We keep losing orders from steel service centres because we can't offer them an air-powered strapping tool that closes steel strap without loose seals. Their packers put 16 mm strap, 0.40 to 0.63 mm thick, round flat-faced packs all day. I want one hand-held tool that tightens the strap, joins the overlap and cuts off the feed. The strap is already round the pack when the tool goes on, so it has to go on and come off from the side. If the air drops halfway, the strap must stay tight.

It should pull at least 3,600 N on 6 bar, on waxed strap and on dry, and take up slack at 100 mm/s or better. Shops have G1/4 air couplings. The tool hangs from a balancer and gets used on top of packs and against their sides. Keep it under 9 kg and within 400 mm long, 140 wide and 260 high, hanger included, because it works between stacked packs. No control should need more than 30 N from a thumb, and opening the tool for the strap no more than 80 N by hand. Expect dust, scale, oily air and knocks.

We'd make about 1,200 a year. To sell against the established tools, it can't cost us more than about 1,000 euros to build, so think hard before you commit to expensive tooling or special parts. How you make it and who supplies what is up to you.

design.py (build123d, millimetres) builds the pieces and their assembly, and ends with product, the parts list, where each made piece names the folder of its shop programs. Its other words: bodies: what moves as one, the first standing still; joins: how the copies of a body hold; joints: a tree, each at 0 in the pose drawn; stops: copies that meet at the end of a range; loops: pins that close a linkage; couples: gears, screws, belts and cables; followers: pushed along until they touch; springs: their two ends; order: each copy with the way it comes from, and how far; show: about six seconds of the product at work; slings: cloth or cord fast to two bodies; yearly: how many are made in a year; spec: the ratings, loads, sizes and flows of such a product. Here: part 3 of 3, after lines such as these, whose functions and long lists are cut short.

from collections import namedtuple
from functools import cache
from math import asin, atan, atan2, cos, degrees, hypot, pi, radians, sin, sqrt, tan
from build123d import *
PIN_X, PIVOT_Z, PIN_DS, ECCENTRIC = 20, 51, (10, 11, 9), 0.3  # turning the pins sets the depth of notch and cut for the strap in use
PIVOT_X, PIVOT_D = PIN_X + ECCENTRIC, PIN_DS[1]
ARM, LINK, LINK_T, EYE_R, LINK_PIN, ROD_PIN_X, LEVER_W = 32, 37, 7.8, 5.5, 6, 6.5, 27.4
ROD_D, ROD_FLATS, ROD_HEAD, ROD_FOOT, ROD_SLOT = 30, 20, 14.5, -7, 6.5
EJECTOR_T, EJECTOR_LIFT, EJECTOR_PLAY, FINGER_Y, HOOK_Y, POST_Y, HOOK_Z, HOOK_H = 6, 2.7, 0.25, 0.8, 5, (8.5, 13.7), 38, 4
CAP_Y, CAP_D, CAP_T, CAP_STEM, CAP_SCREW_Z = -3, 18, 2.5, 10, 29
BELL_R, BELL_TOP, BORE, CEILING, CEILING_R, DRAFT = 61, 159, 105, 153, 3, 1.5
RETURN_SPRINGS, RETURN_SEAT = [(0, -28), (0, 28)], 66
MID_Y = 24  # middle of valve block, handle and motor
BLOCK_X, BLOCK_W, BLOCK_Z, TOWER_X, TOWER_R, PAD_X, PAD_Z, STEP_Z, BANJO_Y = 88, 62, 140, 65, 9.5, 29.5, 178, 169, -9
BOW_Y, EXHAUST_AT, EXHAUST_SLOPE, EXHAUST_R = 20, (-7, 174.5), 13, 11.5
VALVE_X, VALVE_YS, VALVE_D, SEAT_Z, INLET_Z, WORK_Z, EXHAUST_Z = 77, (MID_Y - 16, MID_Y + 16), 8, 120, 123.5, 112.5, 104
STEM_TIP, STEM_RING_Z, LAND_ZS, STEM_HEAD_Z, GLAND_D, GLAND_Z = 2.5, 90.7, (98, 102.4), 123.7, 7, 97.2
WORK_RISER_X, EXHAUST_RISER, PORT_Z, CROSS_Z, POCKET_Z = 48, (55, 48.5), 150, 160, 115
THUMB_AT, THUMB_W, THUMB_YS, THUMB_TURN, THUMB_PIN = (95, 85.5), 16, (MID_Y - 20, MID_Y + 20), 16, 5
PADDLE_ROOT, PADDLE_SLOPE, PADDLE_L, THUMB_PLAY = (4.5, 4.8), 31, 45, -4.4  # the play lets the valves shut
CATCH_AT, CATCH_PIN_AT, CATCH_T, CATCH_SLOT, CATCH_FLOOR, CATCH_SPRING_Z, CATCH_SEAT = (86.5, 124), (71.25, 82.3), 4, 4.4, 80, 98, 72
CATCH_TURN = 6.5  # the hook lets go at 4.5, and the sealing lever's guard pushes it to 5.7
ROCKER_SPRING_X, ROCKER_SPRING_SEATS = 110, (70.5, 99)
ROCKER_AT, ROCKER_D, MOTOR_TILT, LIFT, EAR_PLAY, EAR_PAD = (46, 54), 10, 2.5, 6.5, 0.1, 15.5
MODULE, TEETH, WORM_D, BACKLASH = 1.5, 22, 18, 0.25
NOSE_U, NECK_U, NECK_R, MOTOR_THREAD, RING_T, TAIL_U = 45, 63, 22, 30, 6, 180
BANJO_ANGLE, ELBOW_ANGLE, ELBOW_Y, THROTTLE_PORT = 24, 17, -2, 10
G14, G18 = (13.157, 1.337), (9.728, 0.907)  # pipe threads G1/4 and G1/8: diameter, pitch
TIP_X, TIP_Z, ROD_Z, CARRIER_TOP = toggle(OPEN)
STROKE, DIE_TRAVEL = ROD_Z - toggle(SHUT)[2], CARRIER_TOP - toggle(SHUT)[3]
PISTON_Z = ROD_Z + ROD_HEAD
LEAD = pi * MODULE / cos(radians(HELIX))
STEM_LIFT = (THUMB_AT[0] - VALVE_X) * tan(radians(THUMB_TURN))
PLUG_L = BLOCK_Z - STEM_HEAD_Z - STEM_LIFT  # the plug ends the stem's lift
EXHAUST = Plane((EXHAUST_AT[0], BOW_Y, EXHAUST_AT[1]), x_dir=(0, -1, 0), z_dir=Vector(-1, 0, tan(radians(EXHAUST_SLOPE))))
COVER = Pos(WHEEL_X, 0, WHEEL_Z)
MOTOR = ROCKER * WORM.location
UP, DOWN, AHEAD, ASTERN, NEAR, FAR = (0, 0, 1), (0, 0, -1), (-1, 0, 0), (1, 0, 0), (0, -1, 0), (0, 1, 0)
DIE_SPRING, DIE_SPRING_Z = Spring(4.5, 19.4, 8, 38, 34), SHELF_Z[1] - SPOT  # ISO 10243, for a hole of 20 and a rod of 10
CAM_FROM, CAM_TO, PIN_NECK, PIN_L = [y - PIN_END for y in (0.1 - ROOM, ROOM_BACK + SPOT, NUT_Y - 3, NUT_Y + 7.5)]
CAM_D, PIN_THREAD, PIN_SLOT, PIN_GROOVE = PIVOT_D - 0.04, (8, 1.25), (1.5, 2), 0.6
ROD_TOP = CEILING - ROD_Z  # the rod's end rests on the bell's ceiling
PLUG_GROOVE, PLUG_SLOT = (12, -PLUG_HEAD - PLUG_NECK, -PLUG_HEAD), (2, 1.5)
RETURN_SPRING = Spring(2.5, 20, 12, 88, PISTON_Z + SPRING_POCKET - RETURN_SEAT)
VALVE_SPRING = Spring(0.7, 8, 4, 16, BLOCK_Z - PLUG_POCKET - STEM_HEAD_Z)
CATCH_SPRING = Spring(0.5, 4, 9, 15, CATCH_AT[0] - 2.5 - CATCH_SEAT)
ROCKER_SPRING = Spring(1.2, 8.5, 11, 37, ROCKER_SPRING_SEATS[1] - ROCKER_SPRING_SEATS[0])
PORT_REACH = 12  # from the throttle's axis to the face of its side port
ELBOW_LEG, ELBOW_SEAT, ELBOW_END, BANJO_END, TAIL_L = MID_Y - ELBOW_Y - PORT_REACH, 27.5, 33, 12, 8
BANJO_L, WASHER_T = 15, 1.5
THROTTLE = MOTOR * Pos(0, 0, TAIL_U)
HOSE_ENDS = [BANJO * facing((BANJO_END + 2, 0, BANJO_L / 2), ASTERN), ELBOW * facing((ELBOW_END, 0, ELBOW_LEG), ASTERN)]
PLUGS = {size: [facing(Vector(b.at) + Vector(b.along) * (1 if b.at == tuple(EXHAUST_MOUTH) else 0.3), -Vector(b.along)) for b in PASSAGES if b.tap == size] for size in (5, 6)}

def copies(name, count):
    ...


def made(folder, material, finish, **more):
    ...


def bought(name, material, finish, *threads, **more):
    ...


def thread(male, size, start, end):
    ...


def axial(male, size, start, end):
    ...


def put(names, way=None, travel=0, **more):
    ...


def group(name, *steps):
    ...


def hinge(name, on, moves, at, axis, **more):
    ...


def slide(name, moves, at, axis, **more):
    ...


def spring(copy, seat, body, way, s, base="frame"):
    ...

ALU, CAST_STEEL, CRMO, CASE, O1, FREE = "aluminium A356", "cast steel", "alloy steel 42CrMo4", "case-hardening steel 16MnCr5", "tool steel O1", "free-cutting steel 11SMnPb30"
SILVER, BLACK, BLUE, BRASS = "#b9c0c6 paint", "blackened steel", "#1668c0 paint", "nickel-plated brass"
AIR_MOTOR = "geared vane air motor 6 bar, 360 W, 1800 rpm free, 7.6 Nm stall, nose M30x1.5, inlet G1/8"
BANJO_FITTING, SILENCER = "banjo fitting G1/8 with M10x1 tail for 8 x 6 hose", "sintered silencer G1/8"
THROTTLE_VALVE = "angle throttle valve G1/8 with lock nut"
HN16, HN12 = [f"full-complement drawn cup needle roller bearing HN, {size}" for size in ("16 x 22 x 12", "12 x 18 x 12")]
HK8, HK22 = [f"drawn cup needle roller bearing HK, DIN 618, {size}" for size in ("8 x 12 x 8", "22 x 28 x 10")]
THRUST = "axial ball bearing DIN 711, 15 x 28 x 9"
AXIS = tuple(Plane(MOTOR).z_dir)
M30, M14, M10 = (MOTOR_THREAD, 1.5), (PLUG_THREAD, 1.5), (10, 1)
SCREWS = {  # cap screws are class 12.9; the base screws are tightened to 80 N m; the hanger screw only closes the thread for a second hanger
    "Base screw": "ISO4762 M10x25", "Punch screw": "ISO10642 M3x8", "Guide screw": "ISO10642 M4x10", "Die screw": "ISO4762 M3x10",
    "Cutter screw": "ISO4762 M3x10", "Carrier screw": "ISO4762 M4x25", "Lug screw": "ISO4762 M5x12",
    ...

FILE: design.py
RINGS = {"Piston O-ring": "98x4", "Rod O-ring": "10x1.5", "Seat O-ring": "7x2", "Stem O-ring": "4.5x1.5", "Plug O-ring": "12x1.8"}
DOWELS = {"Lever dowel": "6 m6 x 24", "Rod dowel": "6 m6 x 20", "Base dowel": "6 m6 x 20",
          "Cover dowel": "6 m6 x 24", "Catch pivot": "3 m6 x 12", "Catch pin": "3 m6 x 30"}
PLUG_COPIES = [(f"Passage plug M{size}-{k + 1}", at) for size, places in PLUGS.items() for k, at in enumerate(places)]

LOCKED = {  # screws that each stroke shakes, by the piece that they go into
    "Base plate-1": copies("Punch screw", 2), "Die carrier-1": [*copies("Die screw", 2), "Cutter screw-1"], "Spring cap-1": ["Carrier screw-1"],
    "Press housing-1": [*copies("Guide screw", 2), *copies("Plate screw", 2)], "Wheel cover-1": ["Guide screw-3", "Guide screw-4"]}

product = {
    "name": "Pneumatic sealless steel strapping tool",
    "yearly": 1200,
    "pieces": {
        "Press housing": made("press_housing", CAST_STEEL, "nickel"),

        "Side plate": made("side_plate", CAST_STEEL, "nickel"),
        "Wheel cover": made("wheel_cover", CAST_STEEL, "nickel"),
        "Base plate": made("base_plate", CRMO, BLACK),
        "Bell": made("bell", ALU, SILVER, threads=[thread(False, M14, (VALVE_X, y, BLOCK_Z - 5.5), (VALVE_X, y, BLOCK_Z - 13.5)) for y in VALVE_YS]),
        "Handle": made("handle", ALU, "#a4abae paint"),
        "Gear housing": made("gear_housing", ALU, SILVER),
        "Gear lid": made("gear_lid", "aluminium 6061-T6", "aluminium"),
        "Punch": made("punch", O1, "ground steel"),
        "Die": made("die", O1, "ground steel"),
        "Cutter": made("cutter", O1, "ground steel"),
        "Ejector": made("ejector", CRMO, BLACK),
        "Spring cap": made("spring_cap", FREE, "steel"),
        "Gripper": made("gripper", O1, "steel"),
        "Die carrier": made("die_carrier", CASE, BLACK),
        "Front guide": made("front_guide", "steel C45", BLACK),
        "Rear guide": made("rear_guide", "steel C45", BLACK),
        "Pivot pin": made("pivot_pin", CASE, "ground steel", threads=[axial(True, PIN_THREAD, PIN_NECK + 2, PIN_L)]),
        "Rocker shaft": made("rocker_shaft", CASE, BLACK),
        "Press lever": made("press_lever", CASE, BLACK),
        "Link": made("link", CRMO, BLACK),
        "Piston rod": made("piston_rod", CRMO, "steel", threads=[axial(True, (10, 1.5), ROD_HEAD + 6, ROD_TOP)]),
        "Piston": made("piston", "aluminium 6061-T6", "aluminium"),
        "Valve stem": made("valve_stem", "stainless steel 420", "stainless steel"),
        "Valve plug": made("valve_plug", "brass C360", "nickel", threads=[axial(True, M14, -PLUG_L, PLUG_GROOVE[1])]),
        "Tension lever": made("thumb_lever", CRMO, "#169a6c paint"),
        "Sealing lever": made("thumb_lever", CRMO, "#e6b422 paint"),
        "Lever pin": made("lever_pin", CRMO, BLACK),
        "Catch": made("catch", "steel C45", BLACK),
        "Bow": made("bow", "structural steel S355", "zinc steel"),
        "Bow foot": made("bow_foot", "mild steel S235", "zinc steel"),
        "Bow lug": made("bow_lug", "mild steel S235", "zinc steel"),
        "Wheel shaft": made("wheel_shaft", CASE, "ground steel"),
        "Feed wheel": made("feed_wheel", O1, "steel"),
        "Worm": made("worm", CASE, "steel"),
        "Lock ring": made("lock_ring", FREE, BLACK),
        **{f"{name} spring": made(f"{name.lower()}_spring", "spring steel", BLACK) for name in ("Return", "Valve", "Catch", "Rocker")},
        "Die spring": bought("die spring ISO 10243, heavy load, 20 x 38, 129 N/mm", "spring steel", "#c0281e paint", grams=35),
        "Worm wheel": bought("throated worm wheel, module 1.5, 22 teeth, right hand, bore 16 with two keyways", "bronze CuAl10Ni5Fe4", "bronze"),
        "Guide ring": bought("slit piston guide ring 105 x 4 x 1.55, carbon-filled PTFE", "PTFE", "dark grey plastic", flexible=True),
        "Felt ring": bought("felt ring 16 x 24 x 2", "felt", "grey felt"),
        **{name: {"bought": size, "finish": BLACK if "Guide" in name or "clip" in name else "zinc steel"} for name, size in SCREWS.items()},
        **{name: bought(f"ORING {size}", "rubber NBR", "black rubber") for name, size in RINGS.items()},
        **{name: bought(f"hardened dowel pin {size}, steel, ISO 8734", "hardened steel, 60 HRC", "ground steel") for name, size in DOWELS.items()},
        **{f"{name} bearing {part}": bought(size, "bearing steel 100Cr6", "bright steel")
           for name, size in (("Main", HN16), ("End", HN12), ("Worm", HK8), ("Collar", HK22)) for part in ("cup", "needles")},
        "Thrust bearing race": bought(THRUST, "bearing steel 100Cr6", "ground steel"),
        "Thrust bearing washer": bought(THRUST, "bearing steel 100Cr6", "ground steel"),
        "Rocker bush": bought("wrapped composite bush 10 x 12 x 10", "mild steel strip with sintered bronze and PTFE lining", "tin-plated steel"),
        "Key": bought("parallel key DIN6885 A 5 x 5 x 16, steel C45", "steel C45", "bright steel"),
        "Gear washer": bought("hardened axial bearing washer AS1730, 17 x 30 x 1", "bearing steel 100Cr6", "ground steel"),
        "Air motor": bought(AIR_MOTOR, "steel", BLACK, axial(True, M30, NOSE_U, 71), axial(False, G18, TAIL_U - 9, 177.5), grams=560),
        "Motor sleeve": bought(AIR_MOTOR, "aluminium", BLUE),
        "Motor cap": bought(AIR_MOTOR, "steel", "bright steel", axial(False, G18, 177.5, TAIL_U)),
        "Motor shaft": bought(AIR_MOTOR, "steel", "ground steel"),
        "Throttle": bought(THROTTLE_VALVE, "brass", BRASS, axial(True, G18, -6.5, 0),
                           thread(False, G18, (-PORT_REACH, 0, THROTTLE_PORT), (7.5 - PORT_REACH, 0, THROTTLE_PORT))),
        "Elbow": bought("elbow fitting G1/8 for 8 x 6 hose", "brass", BRASS, axial(True, G18, -5.5, 0),
                        thread(True, M10, (ELBOW_END - 4, 0, ELBOW_LEG), (ELBOW_END, 0, ELBOW_LEG))),
        "Banjo": bought(BANJO_FITTING, "aluminium", "aluminium", thread(True, M10, (BANJO_END - 2, 0, BANJO_L / 2), (BANJO_END + 2, 0, BANJO_L / 2))),
        "Banjo bolt": bought(BANJO_FITTING, "aluminium", BLUE, axial(True, G18, -7.5, 0)),
        "Banjo washer": bought("sealing washer 10 x 14 x 1.5", "PA6", "white plastic"),
        "Throttle washer": bought(THROTTLE_VALVE, "PA6", "white plastic"),
        "Elbow washer": bought("sealing washer 10 x 16 x 1.5", "PA6", "white plastic"),
        "Silencer washer": bought("sealing washer 10 x 16 x 1.5, black", "PA6", "black plastic"),
        "Plug washer": bought("sealing washer 13.3 x 17 x 2", "PVC", "#6fa8d0 plastic"),
        "Hose nut": bought("union nut M10x1 for 8 x 6 hose", "aluminium", BLUE, axial(False, M10, -4, 0.5)),
        "Hose": bought("polyurethane air hose 8 x 6", "TPU", "#5588dd plastic", flexible=True, tube=8),
        "Air plug": bought("quick coupling plug G1/4", "steel", "zinc steel", axial(True, G14, -9, 0)),
        "Silencer": bought(SILENCER, "brass", BRASS, axial(True, G18, -6, 0)),
        "Silencer element": bought(SILENCER, "sintered stainless steel", "stainless steel"),
        "Grease nipple": bought("funnel grease nipple M6, DIN 3405 A", "steel", "zinc steel", axial(True, (6, 1), -5, 0)),
    },
    "bodies": {
        "frame": ["Press housing-1"],
        "piston": ["Piston-1", "Piston rod-1", "Piston O-ring-1", "Rod O-ring-1", "Piston nut-1", *copies("Rod dowel", 2), *copies("Guide ring", 2)],
        **{f"press lever {k}": [f"Press lever-{k}", f"Lever dowel-{k}"] for k in (1, 2)},
        **{f"link {k}": [f"Link-{k}"] for k in (1, 2)},
        "carrier": ["Die carrier-1", "Die-1", "Cutter-1", "Cutter screw-1", "Spring cap-1", "Carrier screw-1", *copies("Die screw", 2)],
        "ejector": ["Ejector-1"],
        **{f"stem {k}": [f"Valve stem-{k}", f"Seat O-ring-{k}", f"Stem O-ring-{k}"] for k in (1, 2)},
        "tension lever": ["Tension lever-1"],
        "sealing lever": ["Sealing lever-1"],
        "catch": ["Catch-1", "Catch pin-1"],
        "rocker": ["Gear housing-1", "Gear lid-1", "Wheel cover-1", "Rear guide-1", "Lock ring-1", "Air motor-1", "Motor sleeve-1", "Motor cap-1", "Throttle-1",
                   "Elbow-1", "Hose nut-2", "Main bearing cup-1", "Worm bearing cup-1", "Collar bearing cup-1", "Thrust bearing washer-1", "Cover dowel-1",
                   "Grease screw-1", "Guide screw-3", "Guide screw-4", "Elbow washer-1", "Gear washer-1", *copies("Throttle washer", 2), *copies("Felt ring", 2),
                   *copies("End bearing cup", 2), *copies("Rocker bush", 2), *copies("Cover screw", 2), *copies("Lid screw", 4)],
        "worm": ["Worm-1", "Motor shaft-1", "Thrust bearing race-1", "Worm bearing needles-1", "Collar bearing needles-1"],
        "wheel": ["Wheel shaft-1", "Feed wheel-1", "Worm wheel-1", "Main bearing needles-1", *copies("End bearing needles", 2), *copies("Key", 4)],
    },
    "joins": [
        *[[a, b, "press"] for k in (1, 2) for a, b in (
            (f"Base dowel-{k}", "Press housing-1"), (f"Lever dowel-{k}", f"Press lever-{k}"), (f"Rod dowel-{k}", "Piston rod-1"))],
        *[[a, b, "press"] for a, b in (
            ("Rocker shaft-1", "Press housing-1"), ("Gripper-1", "Base plate-1"), ("Catch pin-1", "Catch-1"), ("Cover dowel-1", "Gear housing-1"),
            ("Rocker bush-1", "Wheel cover-1"), ("Rocker bush-2", "Gear housing-1"), ("Main bearing cup-1", "Gear housing-1"),
            ("Worm bearing cup-1", "Gear housing-1"), ("End bearing cup-1", "Wheel cover-1"), ("End bearing cup-2", "Gear lid-1"),
            ("Collar bearing cup-1", "Gear housing-1"), ("Thrust bearing race-1", "Worm-1"))],
        *[[name, "Bell-1", "glue"] for name in dict(PLUG_COPIES)],  # anaerobic thread sealant, which lets go with a spanner
        ["Throttle-1", "Air motor-1", "glue"], ["Elbow-1", "Throttle-1", "glue"],  # the same sealant, which also keeps them aligned
        ["Cover screw-1", "Gear housing-1", "glue"],  # the same sealant, as this thread opens into the worm's room
        *[[screw, piece, "glue"] for piece, screws in LOCKED.items() for screw in screws],  # medium threadlocker, which lets go with a key
        ["Bow-1", "Bow foot-1", "weld"], ["Bow-1", "Bow lug-1", "weld"],  # MIG fillet all round
        ["Hose-1", "Banjo-1", "press"], ["Hose-1", "Elbow-1", "press"],  # pushed over the spigots and clamped there by the union nuts
    ],
    "joints": [
        hinge("lift", "frame", "rocker", (ROCKER_AT[0], 0, ROCKER_AT[1]), NEAR, range=[0, LIFT]),
        hinge("motor", "rocker", "worm", MOTOR.position, AXIS),
        hinge("feed", "rocker", "wheel", COVER.position, NEAR),
        slide("press", "piston", (0, 0, PISTON_Z), DOWN, range=[0, STROKE]),
        *[j for k, s in ((1, -1), (2, 1)) for j in (
            hinge(f"press lever {k}", "frame", f"press lever {k}", (s * PIVOT_X, 0, PIVOT_Z), (0, s, 0)),
            hinge(f"link {k}", "piston", f"link {k}", (s * ROD_PIN_X, 0, ROD_Z), FAR))],
        slide("die", "carrier", (0, 0, CARRIER_TOP), DOWN, range=[0, DIE_TRAVEL]),
        slide("eject", "ejector", (0, sum(POST_Y) / 2, HOOK_Z), DOWN, range=[0, EJECTOR_LIFT]),
        hinge("tension", "frame", "tension lever", (THUMB_AT[0], THUMB_YS[0], THUMB_AT[1]), FAR, range=[THUMB_PLAY, THUMB_TURN],
              holds_by=["Catch pin-1", "Tension lever-1"]),
        hinge("seal", "frame", "sealing lever", (THUMB_AT[0], THUMB_YS[1], THUMB_AT[1]), FAR, range=[THUMB_PLAY, THUMB_TURN]),
        slide("motor valve", "stem 1", (VALVE_X, VALVE_YS[0], STEM_RING_Z), UP, range=[0, STEM_LIFT]),
        slide("press valve", "stem 2", (VALVE_X, VALVE_YS[1], STEM_RING_Z), UP, range=[0, STEM_LIFT]),
        hinge("catch", "frame", "catch", (CATCH_AT[0], MID_Y, CATCH_AT[1]), FAR, range=[0, CATCH_TURN]),
    ],
    "stops": [
        {"joint": "lift", "at": 0, "between": ["Gear housing-1", "Stop screw-1"]},
        {"joint": "lift", "at": LIFT, "between": ["Gear housing-1", "Handle-1"]},
        {"joint": "press", "at": 0, "between": ["Piston rod-1", "Bell-1"]},
        {"joint": "press", "at": STROKE, "between": ["Piston-1", "Press housing-1"]},
        {"joint": "eject", "at": EJECTOR_LIFT, "between": ["Ejector-1", "Base plate-1"]},
        {"joint": "tension", "at": THUMB_PLAY, "between": ["Tension lever-1", "Handle-1"]},
        {"joint": "seal", "at": THUMB_PLAY, "between": ["Sealing lever-1", "Handle-1"]},
        {"joint": "motor valve", "at": STEM_LIFT, "between": ["Valve stem-1", "Valve plug-1"]},
        {"joint": "press valve", "at": STEM_LIFT, "between": ["Valve stem-2", "Valve plug-2"]},
        {"joint": "motor valve", "at": 0, "between": ["Seat O-ring-1", "Bell-1"]},
        {"joint": "press valve", "at": 0, "between": ["Seat O-ring-2", "Bell-1"]},
        {"joint": "catch", "at": 0, "between": ["Catch-1", "Handle-1"]},
        {"joint": "catch", "at": CATCH_TURN, "between": ["Catch-1", "Bell-1"]},
    ],
    "loops": [{"between": [f"link {k}", f"press lever {k}"], "at": [s * TIP_X, 0, TIP_Z], "axis": list(FAR)} for k, s in ((1, -1), (2, 1))],
    "couples": [{"follows": "feed", "drive": "motor", "ratio": 1 / TEETH, "between": ["Worm wheel-1", "Worm-1"]}],
    "followers": [
        {"joint": "die", "between": ["Die carrier-1", "Press lever-1", "Press lever-2"], "toward": -1},
        {"joint": "eject", "between": ["Ejector-1", "Die carrier-1", "Base plate-1"], "toward": 1},
        {"joint": "motor valve", "between": ["Valve stem-1", "Tension lever-1"], "toward": -1},
        {"joint": "press valve", "between": ["Valve stem-2", "Sealing lever-1"], "toward": -1},
        {"joint": "catch", "between": ["Catch pin-1", "Tension lever-1", "Sealing lever-1"], "toward": -1},
    ],
    "springs": [
        *[spring(f"Return spring-{k + 1}", (*at, RETURN_SEAT), "piston", UP, RETURN_SPRING) for k, at in enumerate(RETURN_SPRINGS)],
        spring("Die spring-1", (0, CAP_Y, DIE_SPRING_Z), "carrier", UP, DIE_SPRING),
        *[spring(f"Valve spring-{k + 1}", (VALVE_X, y, STEM_HEAD_Z), "frame", UP, VALVE_SPRING, f"stem {k + 1}") for k, y in enumerate(VALVE_YS)],
        spring("Catch spring-1", (CATCH_SEAT, MID_Y, CATCH_SPRING_Z), "catch", ASTERN, CATCH_SPRING),
        spring("Rocker spring-1", (ROCKER_SPRING_X, MID_Y, ROCKER_SPRING_SEATS[0]), "frame", UP, ROCKER_SPRING, "rocker"),
    ],
    "slings": [["Hose-1", "frame", "rocker"]],  # the hose only bends as the rocker lifts, and never comes taut
    "order": [
        put("Press housing-1"),
        put("Rocker shaft-1", NEAR, 45), put(copies("Base dowel", 2), DOWN, 15), put("Die spring-1", UP, 50), put("Spring cap-1", UP, 55),
        group("linkage", put("Piston rod-1"), put(copies("Link", 2), DOWN, 20), put(copies("Rod dowel", 2), NEAR, 25),
              put(copies("Press lever", 2), DOWN, 20), put(copies("Lever dowel", 2), NEAR, 30)),
        put("@linkage", UP, 60),
        put(copies("Pivot pin", 2), NEAR, 70), put(copies("Pivot nut", 2), FAR, 25),
        put("Side plate-1", NEAR, 55), put(copies("Plate screw", 2), NEAR, 30), put("Grease nipple-1", NEAR, 10),
        group("carrier", put("Die carrier-1"), put("Ejector-1", FAR, 20)), put("@carrier", DOWN, 30), put("Carrier screw-1", DOWN, 45),
        put("Die-1", path=[[0, 0, -4], [0, -50, 0]]), put(copies("Die screw", 2), DOWN, 15), put("Cutter-1", DOWN, 15), put("Cutter screw-1", DOWN, 15),
        group("base", put("Base plate-1"), put(["Punch-1", "Gripper-1"], UP, 10), put(copies("Punch screw", 2), UP, 12)),
        put("@base", DOWN, 15), put(copies("Base screw", 3), DOWN, 40),
        put("Front guide-1", AHEAD, 30), put(copies("Guide screw", 2), AHEAD, 15),
        put(copies("Return spring", 2), UP, 40), put("Rod O-ring-1", UP, 25),
        group("piston", put("Piston-1"), put("Piston O-ring-1", UP, 15),  # all O-rings are stretched over their pieces and rolled into the grooves
              put("Guide ring-1", DOWN, 10), put("Guide ring-2", UP, 10)),  # the slit rings are spread over the lands
        put("@piston", UP, 40), put("Piston nut-1", UP, 15),
        group("bell", put("Bell-1"), *[put(name, Plane(at).z_dir, 12) for name, at in PLUG_COPIES],
              put("Catch spring-1", ASTERN, 20),
              group("catch", put("Catch-1"), put(["Catch pin-1", "Catch pivot-1"], NEAR, 25)), put("@catch", ASTERN, 25),
              *[step for k in (1, 2) for step in (
                  group(f"stem {k}", put(f"Valve stem-{k}"), put(f"Seat O-ring-{k}", DOWN, 42), put(f"Stem O-ring-{k}", DOWN, 20)),
                  put(f"@stem {k}", UP, 95), put(f"Valve spring-{k}", UP, 55),
                  group(f"plug {k}", put(f"Valve plug-{k}"), put(f"Plug O-ring-{k}", DOWN, 10)), put(f"@plug {k}", UP, 50))]),
        put("@bell", UP, 75), put(copies("Bell screw", 3), UP, 85), put("Flange screw-1", DOWN, 25), put("Hanger screw-1", NEAR, 30),
        group("gear box", put("Gear housing-1"),
              put(["Main bearing cup-1", "Main bearing needles-1"], NEAR, 20), put(["Rocker bush-2", "Cover dowel-1", "Grease screw-1"], NEAR, 20),
              put(["Worm bearing cup-1", "Worm bearing needles-1"], AXIS, 85), put(["Collar bearing cup-1", "Collar bearing needles-1"], AXIS, 45),
              group("wheel shaft", put("Wheel shaft-1"), put("Key-3", UP, 10), put("Key-4", DOWN, 10), put("Worm wheel-1", FAR, 35)),
              put("@wheel shaft", FAR, 75), put("Gear washer-1", FAR, 20),
              group("lid", put("Gear lid-1"), put(["End bearing cup-2", "End bearing needles-2"], NEAR, 15)),
              put("@lid", FAR, 20), put(copies("Lid screw", 4), FAR, 15),
              put("Worm-1", AXIS, 85, lead=LEAD, at=list(MOTOR.position)), put(["Thrust bearing race-1", "Thrust bearing washer-1"], AXIS, 30),
              group("motor", put(["Air motor-1", "Motor sleeve-1", "Motor cap-1", "Motor shaft-1"]), put("Lock ring-1", -Vector(AXIS), 40)),
              put("@motor", AXIS, 35),  # screwed home, backed off 45 degrees for the worm's end float, and locked by its ring
              put("Felt ring-2", NEAR, 35), put("Key-1", UP, 10), put("Key-2", DOWN, 10), put("Feed wheel-1", NEAR, 35), put("Felt ring-1", NEAR, 15)),
        put("@gear box", path=[[0, 11, 0], [80, 0, 0]]), put("Stop screw-1", AHEAD, 15), put("Stop nut-1", AHEAD, 12),
        group("cover", put("Wheel cover-1"), put(["End bearing cup-1", "End bearing needles-1"], NEAR, 15), put("Rocker bush-1", NEAR, 15),
              put("Rear guide-1", ASTERN, 10), put(["Guide screw-3", "Guide screw-4"], ASTERN, 15)),
        put("@cover", NEAR, 50), put(copies("Cover screw", 2), NEAR, 40),
        put("Rocker spring-1", UP, 10),
        put("Handle-1", path=[[3, 0, 0], [0, 0, 70]]), put([*copies("Upper handle screw", 2), *copies("Lower handle screw", 2)], ASTERN, 20),
        put("Tension lever-1", NEAR, 30), put("Sealing lever-1", FAR, 30), put("Lever pin-1", NEAR, 65), put("Pin clip-1", DOWN, 10),
        group("bow", put("Bow foot-1"), put("Bow-1", UP, 10), put("Bow lug-1", ASTERN, 12)),
        put("@bow", path=[[-6.3, 0, 0], [0, 0, 0.8], [0, -90, 0]]), put(copies("Foot screw", 2), UP, 15), put("Lug screw-1", AHEAD, 15),
        put("Plug washer-1", UP, 5), put("Air plug-1", UP, 15), put("Silencer washer-1", EXHAUST.z_dir, 5), put(["Silencer-1", "Silencer element-1"], EXHAUST.z_dir, 12),
        group("banjo", put("Banjo bolt-1"), put("Banjo washer-2", FAR, 26), put("Banjo-1", FAR, 26), put("Banjo washer-1", FAR, 10)),
        put("@banjo", NEAR, 12), put(["Throttle-1", *copies("Throttle washer", 2)], AXIS, 12), put("Elbow-1", NEAR, 12),
        put("Elbow washer-1", Plane(HOSE_ENDS[1]).z_dir, 16),
        *[put(f"Hose nut-{k + 1}", Plane(at).z_dir, 14) for k, at in enumerate(HOSE_ENDS)],
        put("Hose-1", in_place="threaded"),  # the nuts are slipped onto the hose, its ends pushed onto the spigots, and the nuts tightened last
    ],
    "show": [
        {"move": {"lift": LIFT}, "seconds": 0.7}, {"move": {"lift": 0}, "seconds": 0.6},
        {"move": {"tension": THUMB_TURN}, "seconds": 0.4},  # let go, the lever sinks 4 degrees onto the catch
        {"move": {"motor": 3960}, "seconds": 1.8, "steady": True},
        {"move": {"seal": THUMB_TURN}, "seconds": 0.4}, {"move": {"tension": 0}, "seconds": 0.2},
        {"move": {"press": STROKE}, "seconds": 0.9}, {"move": {"seal": 0}, "seconds": 0.3}, {"move": {"press": 0}, "seconds": 0.7},
    ],

    "spec": {
        "size": [364, 122, 231],
        "mates": [["Bell-1", "G1/4"]],
        "work": [{"drive": "press", "by": "fluid", "out": "die", "travel": 5.5, "newtons": 25000, "rated": round(0.6 * pi * BORE ** 2 / 4)},
                 {"drive": "motor", "by": "motor", "out": "feed", "newtons": 71000, "rated": 7600}],
        "loads": [{"in": "Bell-1", "bar": 6}, {"joint": "feed", "newton_metres": 75}, {"joint": "lift", "newtons": 250},
                  {"joint": "tension", "newtons": 150}, {"joint": "seal", "newtons": 150},
                  {"on": "Bow-1", "newtons": 220, "way": list(UP), "at": [37.5, BOW_Y, 226.5]}],
        "flows": [
            {"of": "air", "bar": 6, "in": [TOWER_X, MID_Y, PAD_Z + 28], "out": list((THROTTLE * Pos(0, 0, -5)).position), "open": {"tension": THUMB_TURN}, "shut": {"tension": 0}},
            {"of": "air", "bar": 6, "in": [TOWER_X, MID_Y, PAD_Z + 28], "out": [25, 0, PORT_Z], "open": {"seal": THUMB_TURN}, "shut": {"seal": 0}},
            {"of": "air", "bar": 6, "in": [25, 0, PORT_Z], "out": list(EXHAUST.from_local_coords((0, 0, 15))), "open": {"seal": 0}, "shut": {"seal": THUMB_TURN}}],
    },
}
